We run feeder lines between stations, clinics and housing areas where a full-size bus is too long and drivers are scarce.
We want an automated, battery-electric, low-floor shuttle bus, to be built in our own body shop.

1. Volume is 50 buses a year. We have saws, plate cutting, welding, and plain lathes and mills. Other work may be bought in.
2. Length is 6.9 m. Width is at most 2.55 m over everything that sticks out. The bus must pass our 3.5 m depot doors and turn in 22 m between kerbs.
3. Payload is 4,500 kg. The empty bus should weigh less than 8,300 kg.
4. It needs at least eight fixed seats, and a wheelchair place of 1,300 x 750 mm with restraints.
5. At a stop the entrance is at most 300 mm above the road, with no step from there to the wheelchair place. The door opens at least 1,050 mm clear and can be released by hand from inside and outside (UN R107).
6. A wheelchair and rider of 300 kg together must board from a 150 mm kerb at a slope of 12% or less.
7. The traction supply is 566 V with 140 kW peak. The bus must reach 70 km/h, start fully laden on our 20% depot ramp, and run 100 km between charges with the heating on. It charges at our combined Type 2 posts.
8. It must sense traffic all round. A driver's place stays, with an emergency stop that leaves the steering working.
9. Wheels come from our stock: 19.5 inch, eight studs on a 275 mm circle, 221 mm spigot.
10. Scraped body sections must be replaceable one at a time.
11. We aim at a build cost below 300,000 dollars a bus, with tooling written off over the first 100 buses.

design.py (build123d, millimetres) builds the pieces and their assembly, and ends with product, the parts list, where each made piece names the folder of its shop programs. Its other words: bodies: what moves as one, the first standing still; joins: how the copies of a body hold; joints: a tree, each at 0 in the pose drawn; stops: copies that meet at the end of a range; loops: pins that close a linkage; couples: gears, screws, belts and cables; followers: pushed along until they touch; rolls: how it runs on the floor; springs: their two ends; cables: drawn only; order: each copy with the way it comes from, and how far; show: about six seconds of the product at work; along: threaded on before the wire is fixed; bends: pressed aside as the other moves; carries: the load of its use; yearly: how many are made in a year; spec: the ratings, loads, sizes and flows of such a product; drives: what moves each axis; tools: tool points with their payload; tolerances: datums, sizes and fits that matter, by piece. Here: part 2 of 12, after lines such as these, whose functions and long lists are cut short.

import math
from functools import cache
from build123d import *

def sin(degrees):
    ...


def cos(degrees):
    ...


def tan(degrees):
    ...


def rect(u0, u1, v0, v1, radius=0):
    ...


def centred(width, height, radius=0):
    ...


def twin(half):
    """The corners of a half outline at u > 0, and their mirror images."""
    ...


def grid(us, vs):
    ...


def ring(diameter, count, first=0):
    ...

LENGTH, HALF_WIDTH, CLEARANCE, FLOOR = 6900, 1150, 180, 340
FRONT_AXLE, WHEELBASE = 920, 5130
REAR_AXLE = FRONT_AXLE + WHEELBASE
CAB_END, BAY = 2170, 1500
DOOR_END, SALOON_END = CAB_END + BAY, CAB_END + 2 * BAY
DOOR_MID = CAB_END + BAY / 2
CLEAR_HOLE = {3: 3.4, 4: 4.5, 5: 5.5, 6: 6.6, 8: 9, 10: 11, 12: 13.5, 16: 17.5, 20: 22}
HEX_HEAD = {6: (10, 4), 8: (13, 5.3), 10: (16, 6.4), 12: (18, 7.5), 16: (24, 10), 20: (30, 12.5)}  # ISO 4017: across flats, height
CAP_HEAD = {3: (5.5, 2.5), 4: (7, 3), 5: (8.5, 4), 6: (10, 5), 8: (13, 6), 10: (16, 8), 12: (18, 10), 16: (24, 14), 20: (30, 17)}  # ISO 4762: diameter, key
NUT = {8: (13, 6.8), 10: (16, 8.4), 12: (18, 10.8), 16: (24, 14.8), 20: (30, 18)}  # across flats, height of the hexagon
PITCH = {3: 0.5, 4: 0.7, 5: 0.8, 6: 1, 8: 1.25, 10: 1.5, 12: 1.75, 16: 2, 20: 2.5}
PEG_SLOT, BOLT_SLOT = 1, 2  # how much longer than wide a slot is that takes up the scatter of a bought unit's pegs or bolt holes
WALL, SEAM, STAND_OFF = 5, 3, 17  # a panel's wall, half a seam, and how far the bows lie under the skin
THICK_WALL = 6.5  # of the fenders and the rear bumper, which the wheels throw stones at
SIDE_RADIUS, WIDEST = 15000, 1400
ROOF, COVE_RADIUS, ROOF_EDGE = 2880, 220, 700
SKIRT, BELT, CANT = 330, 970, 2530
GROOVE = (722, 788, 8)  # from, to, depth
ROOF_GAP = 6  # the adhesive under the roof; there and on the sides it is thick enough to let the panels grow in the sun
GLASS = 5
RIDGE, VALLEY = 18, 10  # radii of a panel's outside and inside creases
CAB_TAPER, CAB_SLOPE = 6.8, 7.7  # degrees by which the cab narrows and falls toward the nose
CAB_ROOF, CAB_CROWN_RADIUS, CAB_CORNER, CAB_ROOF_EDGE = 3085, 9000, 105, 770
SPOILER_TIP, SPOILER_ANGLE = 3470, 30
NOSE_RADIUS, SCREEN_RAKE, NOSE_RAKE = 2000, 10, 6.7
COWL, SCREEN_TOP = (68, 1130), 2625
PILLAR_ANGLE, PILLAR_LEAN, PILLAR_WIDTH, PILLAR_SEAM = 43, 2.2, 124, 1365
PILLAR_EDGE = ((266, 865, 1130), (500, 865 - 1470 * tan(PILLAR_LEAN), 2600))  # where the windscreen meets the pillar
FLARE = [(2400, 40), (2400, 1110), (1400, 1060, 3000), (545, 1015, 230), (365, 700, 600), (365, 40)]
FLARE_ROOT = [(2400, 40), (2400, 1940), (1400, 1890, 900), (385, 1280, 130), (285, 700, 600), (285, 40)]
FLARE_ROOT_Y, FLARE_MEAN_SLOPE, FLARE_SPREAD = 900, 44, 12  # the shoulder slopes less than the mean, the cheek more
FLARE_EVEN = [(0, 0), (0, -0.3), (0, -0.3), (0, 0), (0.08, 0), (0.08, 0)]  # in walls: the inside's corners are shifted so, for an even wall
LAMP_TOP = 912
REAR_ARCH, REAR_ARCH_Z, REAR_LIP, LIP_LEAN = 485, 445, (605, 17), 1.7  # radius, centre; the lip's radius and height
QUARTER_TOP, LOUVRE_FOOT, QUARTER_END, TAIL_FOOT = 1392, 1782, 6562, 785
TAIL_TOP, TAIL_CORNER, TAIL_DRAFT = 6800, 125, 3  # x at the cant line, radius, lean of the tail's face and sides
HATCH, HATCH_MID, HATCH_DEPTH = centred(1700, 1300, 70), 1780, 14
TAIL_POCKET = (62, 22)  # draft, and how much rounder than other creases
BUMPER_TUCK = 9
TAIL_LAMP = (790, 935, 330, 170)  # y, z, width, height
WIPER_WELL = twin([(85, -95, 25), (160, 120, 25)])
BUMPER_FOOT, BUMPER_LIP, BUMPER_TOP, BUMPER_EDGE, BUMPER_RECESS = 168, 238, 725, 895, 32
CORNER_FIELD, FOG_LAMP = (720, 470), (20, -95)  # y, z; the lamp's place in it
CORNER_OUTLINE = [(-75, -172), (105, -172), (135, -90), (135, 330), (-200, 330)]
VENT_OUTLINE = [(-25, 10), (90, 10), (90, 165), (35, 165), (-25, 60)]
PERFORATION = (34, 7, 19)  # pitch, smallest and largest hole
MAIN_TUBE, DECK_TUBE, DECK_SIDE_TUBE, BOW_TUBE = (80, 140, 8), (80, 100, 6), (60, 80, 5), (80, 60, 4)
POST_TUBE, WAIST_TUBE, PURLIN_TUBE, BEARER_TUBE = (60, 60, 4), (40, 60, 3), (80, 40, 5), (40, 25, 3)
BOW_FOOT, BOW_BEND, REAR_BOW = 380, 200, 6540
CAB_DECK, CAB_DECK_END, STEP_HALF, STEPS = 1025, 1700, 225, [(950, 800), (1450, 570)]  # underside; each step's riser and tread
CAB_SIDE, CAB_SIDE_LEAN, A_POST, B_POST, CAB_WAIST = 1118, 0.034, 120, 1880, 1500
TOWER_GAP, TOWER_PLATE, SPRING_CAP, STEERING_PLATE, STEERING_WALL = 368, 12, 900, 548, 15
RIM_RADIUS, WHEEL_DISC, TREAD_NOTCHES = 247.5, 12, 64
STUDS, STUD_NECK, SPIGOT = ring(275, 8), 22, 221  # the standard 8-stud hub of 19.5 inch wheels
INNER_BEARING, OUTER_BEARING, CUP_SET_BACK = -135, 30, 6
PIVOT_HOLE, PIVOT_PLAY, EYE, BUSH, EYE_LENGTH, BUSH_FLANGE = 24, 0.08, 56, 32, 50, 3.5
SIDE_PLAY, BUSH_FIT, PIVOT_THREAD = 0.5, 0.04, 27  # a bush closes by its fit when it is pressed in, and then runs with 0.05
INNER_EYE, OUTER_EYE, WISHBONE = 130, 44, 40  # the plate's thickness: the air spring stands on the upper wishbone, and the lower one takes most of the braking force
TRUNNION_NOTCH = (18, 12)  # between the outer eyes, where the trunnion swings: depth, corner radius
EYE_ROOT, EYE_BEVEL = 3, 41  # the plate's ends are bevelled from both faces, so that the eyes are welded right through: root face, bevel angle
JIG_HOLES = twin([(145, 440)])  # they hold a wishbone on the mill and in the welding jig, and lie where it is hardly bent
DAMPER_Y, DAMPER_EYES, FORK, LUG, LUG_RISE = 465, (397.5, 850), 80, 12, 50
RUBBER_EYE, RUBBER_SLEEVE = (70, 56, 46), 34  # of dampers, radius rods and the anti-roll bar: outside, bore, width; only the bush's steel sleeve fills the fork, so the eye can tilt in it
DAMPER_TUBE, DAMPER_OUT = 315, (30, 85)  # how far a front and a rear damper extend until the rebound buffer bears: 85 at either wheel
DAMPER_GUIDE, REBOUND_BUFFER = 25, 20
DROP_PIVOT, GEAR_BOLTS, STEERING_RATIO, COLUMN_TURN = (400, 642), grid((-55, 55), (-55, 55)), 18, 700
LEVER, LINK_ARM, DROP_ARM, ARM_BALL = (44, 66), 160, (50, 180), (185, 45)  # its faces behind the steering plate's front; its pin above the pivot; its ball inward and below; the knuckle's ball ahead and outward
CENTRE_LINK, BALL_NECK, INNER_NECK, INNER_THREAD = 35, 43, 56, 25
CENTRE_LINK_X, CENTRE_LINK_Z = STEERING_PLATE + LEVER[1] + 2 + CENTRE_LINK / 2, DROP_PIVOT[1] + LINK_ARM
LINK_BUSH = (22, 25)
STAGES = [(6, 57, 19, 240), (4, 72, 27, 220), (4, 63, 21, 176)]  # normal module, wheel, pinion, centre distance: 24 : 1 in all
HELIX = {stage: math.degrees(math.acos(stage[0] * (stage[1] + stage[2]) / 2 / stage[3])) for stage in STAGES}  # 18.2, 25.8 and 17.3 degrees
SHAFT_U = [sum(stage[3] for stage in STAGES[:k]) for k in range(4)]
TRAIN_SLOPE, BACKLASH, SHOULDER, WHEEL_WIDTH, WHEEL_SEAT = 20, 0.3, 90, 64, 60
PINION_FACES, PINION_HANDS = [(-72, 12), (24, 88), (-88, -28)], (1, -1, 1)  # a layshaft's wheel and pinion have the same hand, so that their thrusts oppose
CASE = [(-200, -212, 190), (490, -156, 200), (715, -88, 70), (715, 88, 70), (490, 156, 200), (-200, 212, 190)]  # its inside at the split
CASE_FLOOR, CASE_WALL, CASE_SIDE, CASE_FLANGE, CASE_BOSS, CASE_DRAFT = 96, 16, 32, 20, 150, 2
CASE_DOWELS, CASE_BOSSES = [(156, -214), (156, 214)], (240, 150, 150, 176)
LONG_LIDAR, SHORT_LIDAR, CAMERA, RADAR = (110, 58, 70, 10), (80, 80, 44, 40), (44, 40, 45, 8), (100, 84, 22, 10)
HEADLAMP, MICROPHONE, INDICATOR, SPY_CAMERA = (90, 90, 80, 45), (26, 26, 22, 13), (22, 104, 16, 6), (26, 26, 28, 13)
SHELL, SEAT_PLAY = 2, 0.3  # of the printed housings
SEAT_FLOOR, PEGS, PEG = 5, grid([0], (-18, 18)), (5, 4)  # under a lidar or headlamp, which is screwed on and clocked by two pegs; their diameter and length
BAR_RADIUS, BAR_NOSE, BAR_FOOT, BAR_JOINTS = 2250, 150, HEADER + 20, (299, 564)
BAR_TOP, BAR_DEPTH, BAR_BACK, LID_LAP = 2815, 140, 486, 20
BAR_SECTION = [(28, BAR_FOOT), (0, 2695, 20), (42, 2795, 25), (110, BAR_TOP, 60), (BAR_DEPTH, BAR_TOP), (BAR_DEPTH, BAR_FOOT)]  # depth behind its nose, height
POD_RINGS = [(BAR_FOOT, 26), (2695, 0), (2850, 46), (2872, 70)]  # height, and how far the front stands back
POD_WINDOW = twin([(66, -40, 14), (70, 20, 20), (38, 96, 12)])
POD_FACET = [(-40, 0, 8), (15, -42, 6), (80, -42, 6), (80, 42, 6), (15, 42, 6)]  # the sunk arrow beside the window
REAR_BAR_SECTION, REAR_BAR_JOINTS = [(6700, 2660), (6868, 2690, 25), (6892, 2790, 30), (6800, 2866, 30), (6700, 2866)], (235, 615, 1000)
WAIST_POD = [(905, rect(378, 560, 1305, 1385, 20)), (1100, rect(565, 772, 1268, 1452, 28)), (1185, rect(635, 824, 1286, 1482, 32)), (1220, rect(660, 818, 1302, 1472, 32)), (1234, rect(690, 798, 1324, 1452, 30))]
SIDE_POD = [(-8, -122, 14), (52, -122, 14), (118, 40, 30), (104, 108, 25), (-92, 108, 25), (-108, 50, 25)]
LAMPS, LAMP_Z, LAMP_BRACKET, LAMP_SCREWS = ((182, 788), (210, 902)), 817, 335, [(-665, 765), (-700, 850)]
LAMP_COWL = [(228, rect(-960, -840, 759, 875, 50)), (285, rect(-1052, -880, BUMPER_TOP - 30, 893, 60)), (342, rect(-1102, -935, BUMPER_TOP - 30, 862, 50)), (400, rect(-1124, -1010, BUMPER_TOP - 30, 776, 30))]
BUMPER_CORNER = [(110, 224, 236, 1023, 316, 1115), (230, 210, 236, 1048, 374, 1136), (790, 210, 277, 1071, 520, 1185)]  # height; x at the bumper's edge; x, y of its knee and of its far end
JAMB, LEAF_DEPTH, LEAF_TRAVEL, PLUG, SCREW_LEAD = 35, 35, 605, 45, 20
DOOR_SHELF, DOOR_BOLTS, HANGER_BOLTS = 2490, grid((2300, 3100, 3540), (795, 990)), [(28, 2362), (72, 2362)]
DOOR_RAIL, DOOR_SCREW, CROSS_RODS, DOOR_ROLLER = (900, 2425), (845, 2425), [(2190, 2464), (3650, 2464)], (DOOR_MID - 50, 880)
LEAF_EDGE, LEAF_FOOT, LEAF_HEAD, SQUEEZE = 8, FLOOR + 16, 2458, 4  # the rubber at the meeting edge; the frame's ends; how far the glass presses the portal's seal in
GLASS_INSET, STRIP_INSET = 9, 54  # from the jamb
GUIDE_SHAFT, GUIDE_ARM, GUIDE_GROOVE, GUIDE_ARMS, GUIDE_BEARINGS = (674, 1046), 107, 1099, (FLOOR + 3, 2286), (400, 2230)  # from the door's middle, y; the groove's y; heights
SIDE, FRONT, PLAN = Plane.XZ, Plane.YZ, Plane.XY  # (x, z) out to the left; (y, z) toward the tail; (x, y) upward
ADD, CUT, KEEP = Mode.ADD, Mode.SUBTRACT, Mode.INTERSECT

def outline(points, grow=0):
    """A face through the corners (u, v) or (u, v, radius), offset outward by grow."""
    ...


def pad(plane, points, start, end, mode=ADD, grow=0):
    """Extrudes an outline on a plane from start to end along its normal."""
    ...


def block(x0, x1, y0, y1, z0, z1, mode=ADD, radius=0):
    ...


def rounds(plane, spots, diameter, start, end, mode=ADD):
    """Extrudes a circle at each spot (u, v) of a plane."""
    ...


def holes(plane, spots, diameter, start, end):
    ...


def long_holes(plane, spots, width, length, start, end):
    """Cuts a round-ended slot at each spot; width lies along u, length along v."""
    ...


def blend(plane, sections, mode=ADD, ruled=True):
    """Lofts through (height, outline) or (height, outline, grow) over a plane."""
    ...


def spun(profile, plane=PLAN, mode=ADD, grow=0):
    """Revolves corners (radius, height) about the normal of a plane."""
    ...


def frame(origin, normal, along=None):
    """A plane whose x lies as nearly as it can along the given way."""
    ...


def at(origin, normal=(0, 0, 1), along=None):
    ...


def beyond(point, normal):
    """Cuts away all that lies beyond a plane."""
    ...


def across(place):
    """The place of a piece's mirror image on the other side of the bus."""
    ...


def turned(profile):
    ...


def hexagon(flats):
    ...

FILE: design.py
def hex_bolt(size, length):
    flats, head = HEX_HEAD[size]
    with BuildPart() as part:
        pad(PLAN, hexagon(flats), 0, head)
        rounds(PLAN, [(0, 0)], size, -length, 0)
    return part.part


def cap_screw(size, length):
    head, key = CAP_HEAD[size]
    with BuildPart() as part:
        spun([(0, -length), (size / 2, -length), (size / 2, 0), (head / 2, 0), (head / 2, size), (0, size)])
        pad(PLAN, hexagon(key), size / 2, size, CUT)
    return part.part


def tapping_screw(length):
    """A pan-head screw 4.8 for plastics."""
    return turned([(0, -length), (0.5, -length), (2.4, 3.8 - length), (2.4, 0), (4.55, 0), (4.55, 2.3), (3.05, 4), (0, 4)])


def lock_nut(size):
    """A nut with a nylon insert."""
    flats, height = NUT[size]
    with BuildPart() as part:
        pad(PLAN, hexagon(flats), 0, height)
        rounds(PLAN, [(0, 0)], 0.9 * flats, height, height + 0.3 * size)
        holes(PLAN, [(0, 0)], size, 0, 2 * size)
    return part.part


def o_ring(bore, cord):
    with BuildPart() as part:
        Torus((bore + cord) / 2, cord / 2)
    return part.part


def edge_bush(hole, length):
    """It lines a hole for cables; its flange lies on z = 0."""
    r = hole / 2
    return turned([(r - 1.5, -length), (r - 0.5, -length), (r + 0.02, 0.5 - length), (r + 0.02, 0), (r + 2, 0), (r + 2, 2), (r - 0.5, 2), (r - 1.5, 1)])


def threads(size, spots, start, end, plane=PLAN, male=False, pitch=None):
    """The threads at spots of a plane, for the list of pieces."""
    place = lambda u, v, height: [round(c, 3) for c in plane.from_local_coords((u, v, height))]
    return [{"male": male, "d": size, "pitch": pitch or PITCH[size], "from": place(u, v, start), "to": place(u, v, end)} for u, v in spots]


def bought(name, kg, finish, material="steel", **more):
    return {"bought": name, "grams": round(kg * 1000), "finish": finish, "material": material, **more}


def flank(z, depth=0):
    """Half the width of the saloon at a height, that far under the skin."""
    return HALF_WIDTH - SIDE_RADIUS + math.sqrt((SIDE_RADIUS - depth) ** 2 - (z - WIDEST) ** 2)


def saloon_section(x, depth):
    """The saloon across x: side arcs, round coves and a flat roof."""
    hub = HALF_WIDTH - SIDE_RADIUS
    lean = math.degrees(math.asin((ROOF - COVE_RADIUS - WIDEST) / (SIDE_RADIUS - COVE_RADIUS)))
    centre = hub + (SIDE_RADIUS - COVE_RADIUS) * cos(lean)
    side = [(hub + (SIDE_RADIUS - depth) * cos(a), WIDEST + (SIDE_RADIUS - depth) * sin(a)) for a in (-5.4, 0, lean)]
    cove = [(centre + (COVE_RADIUS - depth) * cos(a), ROOF - COVE_RADIUS + (COVE_RADIUS - depth) * sin(a)) for a in (lean, 45, 90)]
    arcs = [Edge.make_three_point_arc(*((x, s * y, z) for y, z in arc)) for s in (-1, 1) for arc in (side, cove)]
    return Face(Wire([*arcs, *(Edge.make_line((x, -y, z), (x, y, z)) for y, z in (side[0], cove[2]))]))


def keep_between_sides(x, taper, depth):
    """Keeps what lies between the two side arcs, which close in toward +x by the taper from their full width at x."""
    for s in (-1, 1):
        axis = frame(Vector(x, s * HALF_WIDTH, WIDEST) - Vector(sin(taper), s * cos(taper), 0) * SIDE_RADIUS, (cos(taper), -s * sin(taper), 0), (0, 0, 1))
        rounds(axis, [(0, 0)], 2 * (SIDE_RADIUS - depth), -3000, 3000, KEEP)


def keep_under_cab_roof(depth):
    up = Vector(-sin(CAB_SLOPE), 0, cos(CAB_SLOPE))
    axis = frame(Vector(CAB_END, 0, CAB_ROOF) - up * CAB_CROWN_RADIUS, (cos(CAB_SLOPE), 0, sin(CAB_SLOPE)))
    rounds(axis, [(0, 0)], 2 * (CAB_CROWN_RADIUS - depth), -3500, 3000, KEEP)


def cut_groove(part, depth, x0, x1, wall=WALL):
    low, high, deep = GROOVE
    floor = deep + WALL - wall - 0.05
    groove = [(-flank(low - 17, -10), low - 17), (-flank(low + 18, floor), low + 18, VALLEY), (-flank(high - 18, floor), high - 18, VALLEY), (-flank(high + 17, -10), high + 17)]
    pad(FRONT, groove, x0, x1, CUT, depth)
    fillet([e for e in part.edges(Select.NEW) if e.length > 500], RIDGE - depth)


@cache
def saloon(depth, x0=0, x1=LENGTH):
    with BuildPart() as part:
        extrude(saloon_section(x0, depth), amount=x1 - x0, dir=(1, 0, 0))
    return part.part


@cache
def bay_side(depth):
    with BuildPart() as part:
        add(saloon(depth, -BAY, BAY))
        cut_groove(part, depth, -BAY, BAY)
    return part.part


def nose_cylinder(rake, depth, mode=ADD):
    axis = frame(Vector(COWL[0], 0, COWL[1]) + Vector(cos(rake), 0, -sin(rake)) * NOSE_RADIUS, (sin(rake), 0, cos(rake)))
    rounds(axis, [(0, 0)], 2 * (NOSE_RADIUS - depth), -900, 2600, mode)


def pillar_x(z, back=0):
    (x0, _, z0), (x1, _, z1) = PILLAR_EDGE
    return x0 + (x1 - x0) * (z - z0) / (z1 - z0) + back


@cache
def cab(depth):
    """The cab above its shoulder: it narrows and falls toward the nose, and the pillars' faces bevel its corners."""
    with BuildPart() as part:
        block(-100, CAB_END + 120, -1300, 1300, 0, 3300)
        keep_between_sides(CAB_END, -CAB_TAPER, depth)
        keep_under_cab_roof(depth)
        fillet([e for e in part.edges() if e.length > CAB_END and e.center().Z > CANT and abs(e.center().Y) > 700], CAB_CORNER - depth)
        for s in (-1, 1):
            low, high = (Vector(x, s * y, z) for x, y, z in PILLAR_EDGE)
            normal = (high - low).cross(Vector(cos(PILLAR_ANGLE), s * sin(PILLAR_ANGLE), 0)).normalized() * s
            beyond(low - normal * depth, normal)
            face = next(f for f in part.faces().filter_by(GeomType.PLANE) if f.normal_at().dot(normal) > 0.999)
            fillet([e for e in face.edges() if e.geom_type != GeomType.LINE and e.center().X > -99], 45 - depth)
    return part.part


@cache
def fender(depth):
    """The flare over the front wheel: its shoulder leans in to the cab's glass, its cheek to the pillar."""
    reach = depth / cos(FLARE_SPREAD)
    shift, grow = reach * cos(FLARE_MEAN_SLOPE), -reach * sin(FLARE_MEAN_SLOPE)
    section = lambda y: [[a + (b - a) * (HALF_WIDTH - y) / (HALF_WIDTH - FLARE_ROOT_Y) for a, b in zip(p, q)] for p, q in zip(FLARE, FLARE_ROOT)]
    between = lambda y: [(u + depth * du, v + depth * dv, *(r + (depth if v < LAMP_TOP else -depth / 5) for r in radius)) for (u, v, *radius), (du, dv) in zip(section(y), FLARE_EVEN)]  # keeps the wall even round the corners
    with BuildPart() as part:
        blend(SIDE, [(y - shift, between(y), grow) for y in (FLARE_ROOT_Y - 60, HALF_WIDTH + 20)])
        add(saloon(depth), mode=KEEP)
        face = max(part.faces().filter_by(GeomType.CYLINDER), key=lambda f: f.area)
        fillet([e for e in face.edges() if e.center().Z > 100 and e.center().X < 2300], 28 - depth)
        cut_groove(part, depth, 1100, 2500, THICK_WALL)
    return part.part


@cache
def spoiler(depth):
    """The cab roof's rear end. It lies over the first coves."""
    normal = Vector(sin(SPOILER_ANGLE), 0, cos(SPOILER_ANGLE))
    with BuildPart() as part:
        block(CAB_END - 150, SPOILER_TIP + 400, -1300, 1300, CANT - 120, 3500)
        keep_between_sides(CAB_END, 0, depth - WALL - 0.05)
        keep_under_cab_roof(depth)
        fillet([e for e in part.edges() if e.length > BAY and e.center().Z > ROOF and abs(e.center().Y) > 700], CAB_CORNER - depth)
        beyond(Vector(SPOILER_TIP, 0, CANT) - normal * depth, normal)
        back = next(f for f in part.faces().filter_by(GeomType.PLANE) if f.normal_at().dot(normal) > 0.999)
        fillet([e for e in back.edges() if e.center().Z > CANT], RIDGE + 2 - depth)
    return part.part


@cache
def quarter(depth):
    """The side over the rear wheel, with a lip round the arch."""
    lip, height = REAR_LIP
    foot = flank(REAR_ARCH_Z + lip)
    axle = frame((REAR_AXLE, -foot, REAR_ARCH_Z + lip), (0, -cos(LIP_LEAN), -sin(LIP_LEAN))).location * Pos(0, -lip, 0)
    with BuildPart() as part:
        add(saloon(depth, 5000, LENGTH))
        cut_groove(part, depth, 5000, LENGTH)
        with BuildPart(mode=Mode.PRIVATE) as cone:
            spun([(0, -60), (lip + 150, -60), (lip + 150, -150 * height / (lip - REAR_ARCH) - depth), (300, (lip - 300) * height / (lip - REAR_ARCH) - depth), (0, 30)], Plane(axle))
            beyond((0, -flank(GROOVE[1] + 12, depth), GROOVE[1] + 12), (0, -cos(9), -sin(9) * 1.6))
            chin = max(cone.faces().filter_by(GeomType.PLANE), key=lambda f: -f.normal_at().Z)
            fillet([e for e in chin.edges() if e.length > 200 and e.center().Y < -1130], 120 - depth)
        add(cone.part)
    return part.part


def on_tail(y, z, depth=0):
    """A plane on the tail's face; its x runs to the bus's right, its y upward."""
    out = Vector(cos(TAIL_DRAFT), 0, sin(TAIL_DRAFT))
    return frame(Vector(TAIL_TOP + (CANT - z) * tan(TAIL_DRAFT), y, z) - out * depth, out, (0, 1, 0))


@cache
def tail(depth):
    with BuildPart() as part:
        block(QUARTER_END - 120, LENGTH + 50, -1200, 1200, TAIL_FOOT - 120, CANT + 120)
        keep_between_sides(QUARTER_END, TAIL_DRAFT, depth)
        face = on_tail(0, CANT, depth)
        beyond(face.origin, face.z_dir)
        fillet([e for e in part.faces().sort_by(Axis.X)[-1].edges() if abs(e.center().Y) > 900], TAIL_CORNER - depth)
        pocket(part, on_tail(0, HATCH_MID, HATCH_DEPTH), HATCH, 18, depth, *TAIL_POCKET)
        for s in (-1, 1):
            pocket(part, on_tail(s * TAIL_LAMP[0], TAIL_LAMP[1], HATCH_DEPTH), centred(*TAIL_LAMP[2:], 30), 18, depth, *TAIL_POCKET)
    return part.part


@cache
def rear_roof(depth):
    face = on_tail(0, CANT, depth)
    with BuildPart() as part:
        add(saloon(depth, SALOON_END - 150, LENGTH))
        beyond(face.origin, face.z_dir)
        fillet([e for e in part.faces().sort_by(Axis.X)[-1].edges() if e.center().Z > CLEARANCE], TAIL_CORNER - depth)
    return part.part


def pocket(part, plane, points, height, depth, draft=40, soften=0):
    """Sinks a field with sloping, rounded walls into a skin; depth gives the same field as the panel's back has it."""
    edge = depth * tan(45 - draft / 2)
    with BuildPart(mode=Mode.PRIVATE) as plug:
        blend(plane, [(-depth, points, edge), (height, points, edge + (height + depth) * tan(draft))])
        fillet(plug.faces().sort_by(Axis(plane.origin, plane.z_dir))[0].edges(), VALLEY + soften + depth)
    add(plug.part, mode=CUT)
    fillet(part.edges(Select.NEW), RIDGE + soften - depth)


def bump(part, plane, points, height, depth, draft=40):
    edge = -depth * tan(45 - draft / 2)
    with BuildPart(mode=Mode.PRIVATE) as boss:
        blend(plane, [(-height, points, edge + (height - depth) * tan(draft)), (-depth, points, edge)])
        fillet(boss.faces().sort_by(Axis(plane.origin, plane.z_dir))[-1].edges(), RIDGE - depth)
    add(boss.part)
    fillet(part.edges(Select.NEW), VALLEY + depth)


def on_bumper(y, z, depth=0):
    """A plane that touches the bumper's face; its x runs to the bus's left, its y upward."""
    angle = math.degrees(math.asin(y / NOSE_RADIUS))
    out = Vector(-cos(angle), sin(angle), 0)
    return frame(Vector(NOSE_RADIUS, 0, z) + out * (NOSE_RADIUS - depth), out, (0, -1, 0))


@cache
def nose(depth):
    with BuildPart() as part:
        nose_cylinder(NOSE_RAKE, depth)
        block(-100, 500, -1100, 1100, 450, 1350, KEEP)
        pocket(part, frame((COWL[0] + 20, 0, COWL[1]), (-cos(NOSE_RAKE), 0, sin(NOSE_RAKE)), (0, -1, 0)), WIPER_WELL, 30, depth)
    return part.part


@cache
def bumper(depth):
    face = NOSE_RADIUS
    profile = [(1500, 40), (face - 70, 40), (face, BUMPER_FOOT + 30, 40), (face, BUMPER_LIP - 16, RIDGE), (face - 8, BUMPER_LIP, VALLEY), (face, BUMPER_LIP + 16, RIDGE), (face, 900), (1500, 900)]
    with BuildPart() as part:
        spun(profile, frame((NOSE_RADIUS, 0, 0), (0, 0, 1)), grow=-depth)
        block(-50, 400, -1050, 1050, 0, 950, KEEP)
        pocket(part, on_bumper(0, 392, 30), centred(540, 130, 20), 45, depth)  # for a number plate 520 x 110
        pocket(part, on_bumper(0, 600, 24), twin([(150, -62, 20), (230, 160, 20)]), 40, depth)
        bump(part, on_bumper(0, 612, 6), twin([(55, -34, 22), (95, 60, 22)]), 30, depth)  # the radar looks through it
        for s in (-1, 1):
            pocket(part, on_bumper(s * CORNER_FIELD[0], CORNER_FIELD[1], BUMPER_RECESS), [(-s * u, v, 30) for u, v in CORNER_OUTLINE], 60, depth, 48)
            pocket(part, on_bumper(s * CORNER_FIELD[0], CORNER_FIELD[1], BUMPER_RECESS + 26), [(-s * u, v, 16) for u, v in VENT_OUTLINE], 34, depth, 38)
    return part.part


@cache
def rear_bumper(depth):
    """Its sides tuck in under the tail cap, and its face falls back toward the road."""
    with BuildPart() as part:
        pad(SIDE, [(6300, 200), (6760, 200), (LENGTH, 560, 300), (6885, 950), (6300, 950)], -1300, 1300, grow=-depth)
        for s in (-1, 1):
            normal = Vector(tan(TAIL_DRAFT), s, -tan(BUMPER_TUCK)).normalized()
            beyond(Vector(QUARTER_END, s * flank(TAIL_FOOT), TAIL_FOOT) - normal * depth, normal)
        fillet([e for e in part.edges() if abs(e.center().Y) > 900 and e.center().X > 6700 and 250 < e.center().Z < 900], 150 - depth)
    return part.part


def skin(body, wall=WALL):
    """Starts a panel as the layer between a body's outside and its inside."""
    add(body(0))
    add(body(wall), mode=CUT)


def side_cut(points, grow=-SEAM, mode=KEEP, inner=700):
    pad(SIDE, points, inner, 1300, mode, grow)


def leaning_cut(points):
    """Trims a panel that ends on the pillar's front edge, square to the pillar's lean."""
    _, y, z = PILLAR_EDGE[0]
    own = [(u, (v - z) * cos(PILLAR_LEAN) + (flank(v) - y - tan(CAB_TAPER) * (CAB_END - u) * (v > 1200)) * sin(PILLAR_LEAN), *r) for u, v, *r in points]
    pad(Plane(ON_PILLAR), own, SEAM, 400, KEEP, -SEAM)


def seen_from(place, shape):
    """The shape in the coordinates of its place."""
    with BuildPart() as part:
        add(place.inverse() * shape)
    return part.part


def saloon_layer(points, outer, inner, grow=-SEAM, hollow=None):
    """A piece of the saloon's side between two depths; hollow leaves only a rim of that width."""
    with BuildPart() as part:
        add(saloon(outer, -BAY, LENGTH))
        add(saloon(inner, -BAY, LENGTH), mode=CUT)
        side_cut(points, grow)
        if hollow:
            side_cut(points, grow - hollow, CUT)
    return part.part


def bow_path(foot):
    """Radius and end angles of the side arc, and how far out the bend's centre lies, for a bow's centre line from that height."""
    radius = SIDE_RADIUS - STAND_OFF - BOW_TUBE[1] / 2
    first = math.degrees(math.asin((foot - WIDEST) / radius))
    last = math.degrees(math.asin((ROOF - WALL - ROOF_GAP - BOW_TUBE[1] / 2 - BOW_BEND - WIDEST) / (radius - BOW_BEND)))
    return radius, first, last, HALF_WIDTH - SIDE_RADIUS + (radius - BOW_BEND) * cos(last)


def bow(foot):
    """The left half; the two halves are butt-welded at the crown."""
    radius, first, last, half = bow_path(foot)
    hub, top = HALF_WIDTH - SIDE_RADIUS, ROOF - WALL - ROOF_GAP - BOW_TUBE[1] / 2
    side = lambda a: (-hub - radius * cos(a), WIDEST + radius * sin(a))
    corner = lambda a: (-half - BOW_BEND * cos(a), top - BOW_BEND + BOW_BEND * sin(a))
    with BuildPart() as part:
        with BuildLine(FRONT) as path:
            ThreePointArc(side(first), side((first + last) / 2), side(last))
            ThreePointArc(corner(last), corner(45), corner(90))
            Line(corner(90), (0, top))
        width, height, wall = BOW_TUBE
        section = outline(centred(width, height, 2 * wall)) - outline(centred(width, height, 2 * wall), -wall)
        sweep(frame((0, *side(first)), (0, sin(first), cos(first))) * section.face(), path.wire())
    return part.part


def cab_side(x, z):
    """The centre of a post or rail in the cab's left wall."""
    return Vector(x, POST_TUBE[1] / 2 - CAB_SIDE + CAB_SIDE_LEAN * (z - CAB_DECK) + tan(CAB_TAPER) * (CAB_END - x), z)


def a_post(z, back=0):
    return cab_side(pillar_x(z, A_POST), z) + (cab_side(1000, z) - cab_side(0, z)).normalized() * back


def folded_strip(folds, thickness, width):
    """Sheet along y from 0, folded at right angles along a line of (x, z) corners that is its lower or rear face."""
    with BuildPart() as part:
        with BuildSketch(SIDE):
            add(outline(strip_outline(folds, thickness)))
        extrude(amount=-width)
    return part.part


def strip_outline(folds, thickness):
    spots = [Vector(p) for p in folds]
    ways = [(b - a).normalized() for a, b in zip(spots, spots[1:])]
    left = [Vector(-w.Y, w.X) * thickness for w in ways]
    turns = [a.cross(b).Z > 0 for a, b in zip(ways, ways[1:])]
    near = [folds[0], *((p.X, p.Y, thickness * (2 if up else 1)) for p, up in zip(spots[1:], turns)), folds[-1]]
    far = [spots[0] + left[0], *(p + a + b for p, a, b in zip(spots[1:], left, left[1:])), spots[-1] + left[-1]]
    return near + [(p.X, p.Y, thickness * r) for p, r in zip(far, [0, *(1 if up else 2 for up in turns), 0])][::-1]


def sideways(x, half, z):
    """The place of a tube that lies across the bus."""
    return Pos(x, -half, z) * Rot(0, 0, 90)


def both_walls(*xs):
    """The places on the left, then those turned round on the right."""
    return [Pos(x, 0, 0) * Rot(0, 0, turn) for turn in (0, 180) for x in xs]


def flat_pair(place, thickness):
    """A flat piece on the left, and the same piece turned over on the right."""
    return [place, across(place) * Pos(0, 0, thickness) * Rot(180, 0, 0)]


def sleeve_profile(outer, bore, length, lead=0.8):
    r, b = outer / 2, bore / 2
    return [(b, lead), (b + lead, 0), (r - lead, 0), (r, lead), (r, length - lead), (r - lead, length), (b + lead, length), (b, length - lead)]


def taper_cone(bore, outer, width):
    mean = (bore + outer) / 4
    return turned([(bore / 2, 1), (bore / 2 + 1, 0), (mean, 0), (mean + 4.9, CUP_SET_BACK), (mean - 1.1, width), (bore / 2 + 1, width), (bore / 2, width - 1)])


def taper_cup(bore, outer, width):
    mean = (bore + outer) / 4
    return turned([(mean + 5, CUP_SET_BACK), (outer / 2, CUP_SET_BACK), (outer / 2, width - 1), (outer / 2 - 1, width), (mean - 1, width)])


def ball_inner(bore, outer, width):
    land = bore / 2 + (outer - bore) / 6
    return turned([(bore / 2, 1), (bore / 2 + 1, 0), (land, 0), (land, width / 4), (land + 5, width / 2), (land, width * 0.75), (land, width), (bore / 2 + 1, width), (bore / 2, width - 1)])


def ball_outer(bore, outer, width):
    land, rim = bore / 2 + (outer - bore) / 6 + 0.1, outer / 2 - (outer - bore) / 6
    return turned([(outer / 2 - 1, 0), (outer / 2, 1), (outer / 2, width - 1), (outer / 2 - 1, width), (rim, width), (land, width * 0.75), (land + 5, width / 2), (land, width / 4), (rim, 0)])


def drilled(profile, *patterns):
    """A turned piece with holes along its axis: (diameter, spots, from, to)."""
    with BuildPart() as part:
        spun(profile)
        for diameter, spots, start, end in patterns:
            holes(PLAN, spots, diameter, start, end)
    return part.part


def pivot_bolt(grip, neck=True):
    """Its nut seats on the shoulder, so the joint stays free; a ribbed neck keeps it from turning in the first lug."""
    shank = (PIVOT_HOLE - PIVOT_PLAY) / 2
    with BuildPart() as part:
        pad(PLAN, hexagon(36), 0, 13)
        spun([(0, 0), (shank, 0), (shank, -grip - 0.4), (10, -grip - 0.4), (10, -grip - PIVOT_THREAD), (0, -grip - PIVOT_THREAD)])
        if neck:
            rounds(PLAN, MIDDLE, PIVOT_HOLE + 0.04, 1 - LUG, 0)
    return part.part


def shoulder_bolt(grip, neck=True):
    return bought(f"shoulder bolt 24 f9 x {grip} with M20 thread{' and knurled neck' * neck}, 10.9", 0.17 + grip * 0.0036, "zinc steel", threads=threads(20, [(0, 0)], -grip - 0.4, -grip - PIVOT_THREAD, male=True))


def tyre(size):
    diameter, width, rim, middle = size
    r, w, b = diameter / 2, width / 2, rim / 2
    grooves = [p for z in (0.24, 0.08, -0.08, -0.24) for p in ((r, z * width + 6), (r - 12, z * width + 4), (r - 12, z * width - 4), (r, z * width - 6))]
    wall = [(RIM_RADIUS, b), (RIM_RADIUS + 13, b), (RIM_RADIUS + 18, (b + w - 16) / 2), (RIM_RADIUS + 30, w - 14), (RIM_RADIUS + 90, w + 3, 150), (r - 52, w - 4), (r - 50, w - 1.5), (r - 46, w - 5), (r, w - 14, 30)]
    inside = [(RIM_RADIUS, b - 20), (RIM_RADIUS + 85, w - 17), (r - 45, w - 26), (r - 28, w - 46)]
    back = lambda side: [(p[0], -p[1], *p[2:]) for p in reversed(side)]
    with BuildPart() as part:
        spun([*wall, *grooves, *back(wall), *back(inside)[::-1], *inside[::-1]], PLAN.offset(middle))
        notch = Solid.make_box(40, 5, 42, Plane((r - 20, -2.5, -21)))
        with PolarLocations(0, TREAD_NOTCHES):
            add([Pos(10, 0, middle + s * (w - 22)) * notch for s in (-1, 1)], mode=CUT)
    return part.part

def disc_wheel(size):
    _, _, rim, middle = size
    near, far, lip = middle + rim / 2, middle - rim / 2, RIM_RADIUS + 12.5
    joint = min(near - 32, -30)
    with BuildPart() as part:
        spun([(SPIGOT / 2, 1), (SPIGOT / 2 + 1, 0), (172, 0), (241, joint - 12), (241, far - 12), (lip, far - 12), (lip, far), (RIM_RADIUS, far), (RIM_RADIUS, near), (lip, near), (lip, near + 12), (241, near + 12),
              (241, joint), (176, WHEEL_DISC), (SPIGOT / 2, WHEEL_DISC)])
        holes(PLAN, STUDS, 26, 0, WHEEL_DISC)
        holes(PLAN, ring(416, 8, 22.5), 38, -90, WHEEL_DISC)
    return part.part


def wishbone(inner, outer, throat):
    edge, tip = inner + EYE / 2, outer - EYE / 2
    depth, radius = TRUNNION_NOTCH
    return [(OUTER_EYE, tip - depth, radius), (OUTER_EYE, tip), (OUTER_EYE + EYE_LENGTH, tip), (INNER_EYE + EYE_LENGTH, edge + 60, 100), (INNER_EYE + EYE_LENGTH, edge), (INNER_EYE, edge), (INNER_EYE, edge + 18, 12), (55, throat, 40)]


def wishbone_plate(inner, outer, throat):
    """Adds a wishbone's plate, with the bevels for its eyes' welds and its jig holes."""
    edge, tip, rise = inner + EYE / 2, outer - EYE / 2, (WISHBONE - EYE_ROOT) / 2
    run = rise * tan(EYE_BEVEL)
    half = [(edge, rise), (edge + run, 0), (tip - run, 0), (tip, rise)]
    pad(PLAN, twin(wishbone(inner, outer, throat)), 0, WISHBONE)
    pad(FRONT, [*half, *((y, WISHBONE - z) for y, z in reversed(half))], -TOWER_GAP / 2, TOWER_GAP / 2, KEEP)
    holes(PLAN, JIG_HOLES, CLEAR_HOLE[6], 0, WISHBONE)


def eye_with_bar(length, bar):
    """Adds an eye round the y axis, and a bar from it along z."""
    outer, bore, width = RUBBER_EYE
    rounds(SIDE, [(0, 0)], outer, -width / 2, width / 2)
    rounds(PLAN, [(0, 0)], bar, 0, length)
    holes(SIDE, [(0, 0)], bore, -FORK, FORK)


def damper_rod(eyes, out):
    """The rebound buffer lies on its piston, and bears on the tube's guide."""
    reach = eyes[1] - eyes[0] - (DAMPER_TUBE - DAMPER_GUIDE - out)
    with BuildPart() as part:
        eye_with_bar(reach, 21.9)
        rounds(PLAN, MIDDLE, 46, reach, reach + REBOUND_BUFFER)
        rounds(PLAN, MIDDLE, 53.9, reach + REBOUND_BUFFER, reach + REBOUND_BUFFER + 30)
    return part.part


def drop_arm(inward):
    """Adds the shaft and lever of the steering gear or the idler; x runs from the steering plate's front face. The centre link's pin is above, the track rod's ball below."""
    face, (y, z) = CENTRE_LINK_X - CENTRE_LINK / 2 - STEERING_PLATE, DROP_ARM
    lever = [(26, LINK_ARM + 26, 24), (-26, LINK_ARM + 26, 24), (-38, 0), (-36, -85, 60), (y - 22, -z - 28, 24), (y + 38, -z - 28, 24), (38, -78, 40), (38, 0)]
    rounds(FRONT, MIDDLE, 50, -110, LEVER[0])
    pad(FRONT, [(inward * u, *rest) for u, *rest in lever], *LEVER)
    holes(FRONT, [(inward * y, -z)], CLEAR_HOLE[20], *LEVER)
    rounds(FRONT, [(0, LINK_ARM)], 40, LEVER[1], face - 0.2)
    rounds(FRONT, [(0, LINK_ARM)], LINK_BUSH[0] - 0.05, face - 1, face + CENTRE_LINK + 0.2)
    rounds(FRONT, [(0, LINK_ARM)], 20, face, face + CENTRE_LINK + PIVOT_THREAD)


def gear_block(depth):
    pad(FRONT, centred(150, 150, 20), -depth, 0)
    holes(FRONT, GEAR_BOLTS, 16, -35, 0)
    holes(FRONT, [(0, 0)], 50.1, -110.2, 0)


def tooth_gap(module, teeth, helix):
    """(radius, half angle) of the gap that a hob cuts, square to the axis: the root's trochoid, then the involute."""
    pitch, tip_round, half = module * teeth / 2 / cos(helix), 0.22 * module, math.pi * module / 4 + BACKLASH / 2
    depth, pressure = 1.25 * module - tip_round, math.atan(tan(20) / cos(helix))
    land = half - depth * tan(20) - tip_round / cos(20)
    gap = []
    for a in (0, 30, 48, 60, 70):
        sunk = depth + tip_round * cos(a)
        x, y = sunk * tan(a) * cos(helix), pitch - sunk
        gap.append((math.hypot(x, y), math.atan2(x, y) - (x - (land + tip_round * sin(a)) / cos(helix)) / pitch))
    form = gap[-1][0]
    for k in range(1, 7):
        radius = form + (pitch + 1.25 * module - form) * k / 6
        roll = math.acos(pitch * math.cos(pressure) / radius)
        gap.append((radius, half / cos(helix) / pitch - math.tan(pressure) + pressure + math.tan(roll) - roll))
    return gap


def cut_teeth(stage, teeth, start, end, shift=0):
    """Helical gaps, in step with the other gear's at the middle of the pinion; shift: where the piece's origin lies on its shaft."""
    k, gap = STAGES.index(stage), tooth_gap(stage[0], teeth, HELIX[stage])
    twist = PINION_HANDS[k] * (1 if teeth == stage[2] else -1) * math.degrees(2 * sin(HELIX[stage]) / stage[0] / teeth)
    left, right = ([Vector(r * math.cos(a), s * r * math.sin(a)) for r, a in gap] for s in (-1, 1))
    section = Wire([*(Edge.make_spline(flank) for flank in (left, right)), *(Edge.make_line(left[n], right[n]) for n in (0, -1))])
    heights = [start - 0.5 + (end - start + 1) * n / 4 for n in range(5)]
    cutter = Solid.make_loft([Pos(0, 0, z) * Rot(0, 0, twist * (z + shift - sum(PINION_FACES[k]) / 2)) * section for z in heights])
    add([cutter.rotate(Axis.Z, 360 * n / teeth) for n in range(teeth)], mode=CUT)


def wheel_blank(stage, bore, width):
    return sleeve_profile(round(stage[0] * (stage[1] / cos(HELIX[stage]) + 2), 1), bore, width, 1.5)


def lightening(stage):
    return ring(stage[0] * stage[1] / cos(HELIX[stage]) * 0.56, 6, 30)


def gear_wheel(stage, shift):
    with BuildPart() as part:
        add(drilled(wheel_blank(stage, WHEEL_SEAT, WHEEL_WIDTH), (50, lightening(stage), 0, WHEEL_WIDTH)))
        block(0, WHEEL_SEAT / 2 + 4.4, -9, 9, 0, WHEEL_WIDTH, CUT)  # keyway to DIN 6885
        cut_teeth(stage, stage[1], 0, WHEEL_WIDTH, shift)
    return part.part


def key_outline(width, length):
    return centred(width, length, width / 2)


def pinion_shaft(profile, stage, face, keyway):
    """keyway: its floor from the axis, its middle along the shaft, width and length."""
    floor, middle, *size = keyway
    with BuildPart() as part:
        spun(profile)
        cut_teeth(stage, stage[2], *face)
        pad(Plane((0, 0, middle), (0, 1, 0), (1, 0, 0)), key_outline(*size), floor, floor + 12, CUT)
    return part.part


def case_outside(grow=0):
    """Adds a case half's outside: flange, drafted shell, the bearings' bosses and ribs."""
    lean, top = tan(CASE_DRAFT), CASE_FLOOR + CASE_SIDE
    blend(PLAN, [(-grow, CASE, 42 + grow * lean), (CASE_FLANGE, CASE, 42 - CASE_FLANGE * lean)])
    blend(PLAN, [(CASE_FLANGE, CASE, CASE_WALL - CASE_FLANGE * lean), (top, CASE, CASE_WALL - top * lean)])
    for u, diameter in zip(SHAFT_U, CASE_BOSSES):
        spun([(0, top), (diameter / 2, top), (diameter / 2 - (CASE_BOSS + grow - top) * lean, CASE_BOSS + grow), (0, CASE_BOSS + grow)], PLAN.shift_origin((u, 0, 0)))
    ribs = [rect(0, SHAFT_U[3], -8, 8), *(rect(u - 7, u + 7, -v, v) for u, v in zip(SHAFT_U, (200, 175, 150)))]
    for rib in ribs:
        blend(PLAN, [(top, rib, 0), (top + 16, rib, -16 * lean)])


def lofted(plane, sections, wall=0, ends=(1, 1), ruled=True):
    """A loft through (height, outline); with a wall, the room inside it, whose ends are shut (1) or open (0)."""
    shifts = [wall * ends[0], *[0] * (len(sections) - 2), -wall * ends[1]]
    with BuildPart() as part:
        blend(plane, [(height + shift, points, -wall) for (height, points), shift in zip(sections, shifts)], ruled=ruled)
    return part.part


def facing(origin, normal):
    """The place of a sensor that looks along the normal and stands upright."""
    return at(origin, normal, Vector(0, 0, 1).cross(Vector(normal)))


def face_of(size):
    return centred(size[0], size[1], size[3])


def housing(body, seats=(), screwed=(), against=(), posts=(), ducts=(), openings=()):
    """A printed shell round body(wall). Each seat (place, size) is a pocket with a flared mouth and a cable hole; posts (place) take tapping screws.
    openings (place, outline, depth) let metal reach a long lidar's back."""
    pockets = [*((*seat, SHELL) for seat in seats), *((*seat, SEAT_FLOOR) for seat in screwed)]
    with BuildPart(mode=Mode.PRIVATE) as room:
        add(body(SHELL))
        for place, size, floor in pockets:
            blend(Plane(place), [(-size[2] - floor, face_of(size), SHELL), (0, face_of(size), SHELL), (70, face_of(size), SHELL + 22)], CUT)
        for place in posts:
            holes(Plane(place), [(0, 0)], 14, -10, 28)
            holes(Plane(place), [(0, 0)], 9, 28, 250)
    with BuildPart() as part:
        add(body(0))
        add(room.part, mode=CUT)
        for place, size, floor in pockets:
            blend(Plane(place), [(-size[2], face_of(size), SEAT_PLAY), (0, face_of(size), SEAT_PLAY), (70, face_of(size), 22)], CUT)
            holes(Plane(place), [plug_spot(size)], 10, -size[2] - floor - 1, 0)
            if size[0] > 60:
                peg_hole, bottom = PEG[0] + 0.2, -size[2] - SEAT_FLOOR - 1
                holes(Plane(place), PEGS[:1], peg_hole, bottom, 0)
                long_holes(Plane(place), PEGS[1:], peg_hole, peg_hole + PEG_SLOT, bottom, 0)
        for place, size in screwed:
            holes(Plane(place), [(0, 0)], CLEAR_HOLE[5], -size[2] - SEAT_FLOOR, 0)
            holes(Plane(place), [(0, 0)], 16, -size[2] - 90, -size[2] - SEAT_FLOOR)
        for place in posts:
            holes(Plane(place), [(0, 0)], 3.8, 0, 22)
        for place in ducts:
            holes(Plane(place), [(0, 0)], 30, -25, 25)
        for place, points, depth in openings:
            pad(Plane(place), points, -LONG_LIDAR[2] - depth, -LONG_LIDAR[2], CUT, SEAT_PLAY)
        for panel in against:
            add(panel, mode=CUT)
    return part.part


def plug_spot(size):
    return (size[0] / 4 + 2, 0) if size[0] > 60 else (0, 0)


def sensor(size, lens=None):
    """Its face lies on z = 0; lens is (width, height, rise)."""
    with BuildPart() as part:
        pad(PLAN, face_of(size), -size[2], 0)
        if lens:
            window = centred(*lens[:2], min(lens[:2]) / 2 if lens[0] == lens[1] else 6)
            blend(PLAN, [(0, window, 0), (lens[2] * 0.6, window, -lens[2] * 0.25), (lens[2], window, -lens[2] * 0.9)], ruled=False)
        if size[0] > 60:
            holes(PLAN, [(0, 0)], 5, -size[2], 12 - size[2])
            rounds(PLAN, PEGS, PEG[0], -size[2] - PEG[1], -size[2])
    return part.part


def on_bar(y, z, depth):
    out = Vector(-math.sqrt(BAR_RADIUS ** 2 - y * y), y, 0) / BAR_RADIUS
    return facing(Vector(BAR_NOSE + BAR_RADIUS, 0, z) + out * (BAR_RADIUS - depth), out)


def bar_hood(y0, y1, wall):
    """A length of the front sensor bar, open below and behind."""
    with BuildPart() as part:
        section = [(BAR_RADIUS - depth - 2 * wall * (z == BAR_FOOT or depth == BAR_DEPTH), z - 2 * wall * (z == BAR_FOOT), *r) for depth, z, *r in BAR_SECTION]
        spun(section, frame((BAR_NOSE + BAR_RADIUS, 0, 0), (0, 0, 1)), grow=-wall)
        block(0, BAR_BACK, y0 + wall, y1 - wall, 0, 3000, KEEP)
    return part.part


def pod_plan(back):
    y = BAR_JOINTS[1] + 1
    return [(222 + back, -y), (340 + back, 0.4 * back - 1000, 110), (417 + back / 2, back - 1104, 18), (535 - 0.9 * back, back - 1074, 14), (502 - back / 2, -940, 20), (455, -790, 20), (408, -y)]


def corner_pod(wall):
    with BuildPart() as part:
        add(lofted(PLAN, [(z, pod_plan(back)) for z, back in POD_RINGS], wall, (0, 1)))
        blend(Plane(ON_POD_WINDOW), [(-wall, POD_WINDOW, wall), (50, POD_WINDOW, wall + 12)], CUT)
        blend(Plane(ON_POD_FACET), [(-5 - wall, POD_FACET, wall), (10, POD_FACET, wall + 15)], CUT)
    return part.part


def rear_bar(y0, y1, wall, tip=0):
    section = [(x - 2 * wall * (x == 6700), *rest) for x, *rest in REAR_BAR_SECTION]
    with BuildPart() as part:
        add(lofted(SIDE, [(y0, section), (y1, [(x - tip * (x > 6700), z - tip * (z > 2800), *r) for x, z, *r in section])], wall))
    return part.part


def waist_pod(wall):
    return lofted(SIDE, WAIST_POD, wall, (0, 1))


def side_pod(wall):
    top = [(u * 0.6 + 8, v * 0.55 - 12, r * 0.6) for u, v, r in SIDE_POD]
    return lofted(Plane(ON_COVE), [(-110, SIDE_POD), (8, SIDE_POD), (62, top)], wall, (0, 1))


def lamp_unit(y0, y1, wall):
    with BuildPart() as part:
        pad(PLAN, [(160, -584), (236, -850), (262, -945), (LAMP_BRACKET, -945), (LAMP_BRACKET, -584)], BUMPER_TOP + wall, LAMP_TOP - 4 - wall, grow=-wall)
        for x, y in LAMPS:
            rounds(FRONT, [(-y, LAMP_Z)], HEADLAMP[0] + 20 - 2 * wall, x + 4 + wall, 300)
        add(lofted(FRONT, LAMP_COWL, wall * 1.6, (1, 0), ruled=False))
        block(0, 500, y0 + wall, y1 - wall, BUMPER_TOP + wall, BELT, KEEP)
    return part.part


def bumper_corner(depth):
    edge = BUMPER_EDGE - SEAM
    plan = lambda x, kx, ky, fx, fy: [(2 * x - kx, ky - 2 * edge), (kx, -ky, 110), (fx, -fy), (FRONT_AXLE, -fy), (FRONT_AXLE, ky - 2 * edge)]
    with BuildPart() as part:
        blend(PLAN, [(z, plan(*sizes), -depth) for z, *sizes in BUMPER_CORNER])
    return part.part


def bead(body, *box, wall=WALL):
    """Adhesive or foam that fills a box up to the inside of the skin."""
    with BuildPart() as part:
        block(*box)
        add(body(wall), mode=KEEP)
    return part.part


def screen(depth):
    with BuildPart() as part:
        nose_cylinder(SCREEN_RAKE, depth)
    return part.part


def screen_bead(half, z0, z1):
    with BuildPart() as part:
        add(bead(screen, 0, 700, -half, half, z0, z1, wall=GLASS + 2))
        add(screen(GLASS + 36), mode=CUT)
    return part.part


def perforation():
    """(x, z, diameter) of the holes in the upper rear panel: they grow toward its lower middle."""
    pitch, least, most = PERFORATION
    (x0, z0), (x1, z1) = LOUVRE[:2]
    spots = [(QUARTER_END - 85 - pitch * (k + row % 2 / 2), z1 + 50 + row * pitch * 0.7) for row in range(21) for k in range(32)]
    size = lambda x, z: round(most - (most - least) * min(1, math.hypot((x - 6280) / 620, (z - 1950) / 360)))
    return [(x, z, size(x, z)) for x, z in spots if x > x1 + (x0 - x1) * (z - z1) / (z0 - z1) + 90]


def leaf_outline(side, inset, low, high, radius=0):
    """side: -1 for the front leaf, 1 for the rear one; inset: from the meeting edge and from the jamb."""
    return rect(*sorted((DOOR_MID + side * inset[0], DOOR_MID + side * (BAY / 2 - JAMB - inset[1]))), low, high, radius)


def door_layer(points, outer, inner, window=None):
    with BuildPart() as part:
        add(saloon_layer(points, outer, inner, 0))
        if window:
            side_cut(window, 0, CUT)
        mirror(about=Plane.XZ, mode=Mode.REPLACE)
    return part.part


def wear_strip(side):
    """The outer wall of the lower groove."""
    with BuildPart() as part:
        pad(SIDE, leaf_outline(side, (LEAF_EDGE, STRIP_INSET), LEAF_FOOT, GUIDE_ARMS[0] + 29), -GUIDE_GROOVE - 8.5, -GUIDE_GROOVE - 6.05)
    return part.part


def leaf_frame(side):
    """The guide shaft's rollers run in two grooves; the upper one's arm reaches in through a slot."""
    spots = [(DOOR_MID + side * x, z) for x, z in HANGER_BOLTS]
    with BuildPart() as part:
        add(door_layer(leaf_outline(side, (LEAF_EDGE, 54), LEAF_FOOT, LEAF_HEAD), GLASS, LEAF_DEPTH, leaf_outline(side, (90, 110), 470, 2270, 50)))
        block(*sorted((DOOR_MID + side * 10, DOOR_MID + side * 90)), 1060, 1090, 2342, 2455)
        holes(SIDE, spots, 12, -1084, -1060)
        for z in GUIDE_ARMS:
            block(CAB_END, DOOR_END, GUIDE_GROOVE - 6.3, GUIDE_GROOVE + 6.3, z, z + 29, CUT)
        add(wear_strip(side), mode=CUT)
        block(CAB_END, DOOR_END, 1000, GUIDE_GROOVE + 12, GUIDE_ARMS[1] - 3, GUIDE_ARMS[1] + 13, CUT)
    return part.part


def leaf_rubber(side):
    """The hollow sensitive edge, which presses on the other leaf's, and the apron, which presses on the rocker."""
    edge = lambda low, high: leaf_outline(side, (-1.2, BAY / 2 - JAMB - LEAF_EDGE), low, high)
    with BuildPart() as part:
        add(door_layer(edge(SKIRT, CANT - SEAM), 0, GLASS))
        add(door_layer(edge(SKIRT, LEAF_HEAD), GLASS, LEAF_DEPTH))
        pad(SIDE, leaf_outline(side, (-1.2, 9), SKIRT - 28, SKIRT), -flank(SKIRT), -1098)
    return part.part


def guide_roller(side):
    """Where the shut leaf holds the guide's roller."""
    return DOOR_MID + side * (GUIDE_SHAFT[0] - math.sqrt(GUIDE_ARM ** 2 - (GUIDE_GROOVE - GUIDE_SHAFT[1]) ** 2)), GUIDE_GROOVE


def guide_shaft(side):
    """Its two arms make the leaf's foot swing out and in with its head."""
    shaft, roller = (DOOR_MID + side * GUIDE_SHAFT[0], GUIDE_SHAFT[1]), guide_roller(side)
    with BuildPart() as part:
        rounds(PLAN, [shaft], 25, GUIDE_ARMS[0], GUIDE_ARMS[1] + 10)
        for z in GUIDE_ARMS:
            pad(frame((*shaft, z), (0, 0, 1), Vector(roller) - Vector(shaft)), [(-18, -19, 14), (GUIDE_ARM + 6.2, -6.2, 5.8), (GUIDE_ARM + 6.2, 6.2, 5.8), (-18, 19, 14)], 0, 10)
            rounds(PLAN, [roller], 12, z, z + 27)
        for z, way in zip(GUIDE_BEARINGS, (1, -1)):
            rounds(PLAN, [shaft], 36, *sorted((z + way * 20.1, z + way * 30)))
    return part.part


def leaf_threads(side):
    return threads(12, [(DOOR_MID + side * x, z) for x, z in HANGER_BOLTS], -1060, -1084, SIDE)


def hanger(side):
    x0, x1 = sorted((DOOR_MID + side * 10, DOOR_MID + side * 90))
    with BuildPart() as part:
        pad(FRONT, [(820, 2395), (1050, 2395, 10), (1050, 2342), (1060, 2342), (1060, 2455), (820, 2455)], x0, x1)
        block(x0, x1, DOOR_RAIL[0] - 15.1, DOOR_RAIL[0] + 15.1, DOOR_RAIL[1] - 15.1, DOOR_RAIL[1] + 15.1, CUT)
        holes(FRONT, [DOOR_SCREW], 20.2, x0, x1)
        holes(SIDE, [(DOOR_MID + side * x, z) for x, z in HANGER_BOLTS], CLEAR_HOLE[12], -1060, -1050)
        if side < 0:
            rounds(PLAN, [DOOR_ROLLER], 20, 2455, 2478)
    return part.part


def on_screen(y, up, off):
    """A point off the windscreen's glass; up runs along its rake from the cowl."""
    return (Pos(COWL[0], 0, COWL[1]) * Rot(0, SCREEN_RAKE, 0) * Pos(NOSE_RADIUS - math.sqrt(NOSE_RADIUS ** 2 - y * y) - off, y, up)).position


def wiper_arm(side):
    """From its spindle to its pin on the blade's carrier."""
    root, tip = Plane(WIPER_ROOTS[side]), Plane(WIPER_TIPS[side])
    knee = root.origin + (tip.origin - root.origin) * 0.2 + Vector(-22, 0, 0)
    with BuildPart() as part:
        rounds(root, MIDDLE, 36, 0, 20)
        rounds(tip, MIDDLE, 24, 0, 14)
        points = (root.origin + root.z_dir * 10, knee, tip.origin + tip.z_dir * 7)
        loft([frame(p, tip.origin - root.origin, root.x_dir) * outline(centred(w, h)) for p, (w, h) in zip(points, ((22, 14), (24, 18), (11, 9)))], ruled=True)
        rounds(frame(knee, root.x_dir), MIDDLE, 12, -15, 15)
        holes(root, MIDDLE, 16, -30, 30)
        holes(root, MIDDLE, 24, -30, 0)
        holes(tip, MIDDLE, 10.1, -30, 30)
        holes(tip, MIDDLE, 44, -30, 0)
        holes(tip, MIDDLE, 20, 14, 30)
    return part.part


def feet(unit):
    return grid((-unit[0] / 2 - 14, unit[0] / 2 + 14), (20 - unit[1] / 2, unit[1] / 2 - 20))


def footprints(*units):
    return [(x + u, y + v) for unit in units for x, y in unit[3] for u, v in feet(unit)]


def earth_holes(level):
    return [(x, y) for x, y, z in EARTH_STUDS if z == level]


def foot_plate(unit):
    """Adds the flange by which a unit is bolted down."""
    pad(PLAN, centred(unit[0] + 56, unit[1], 8), 0, 6)
    holes(PLAN, feet(unit), CLEAR_HOLE[8], 0, 6)
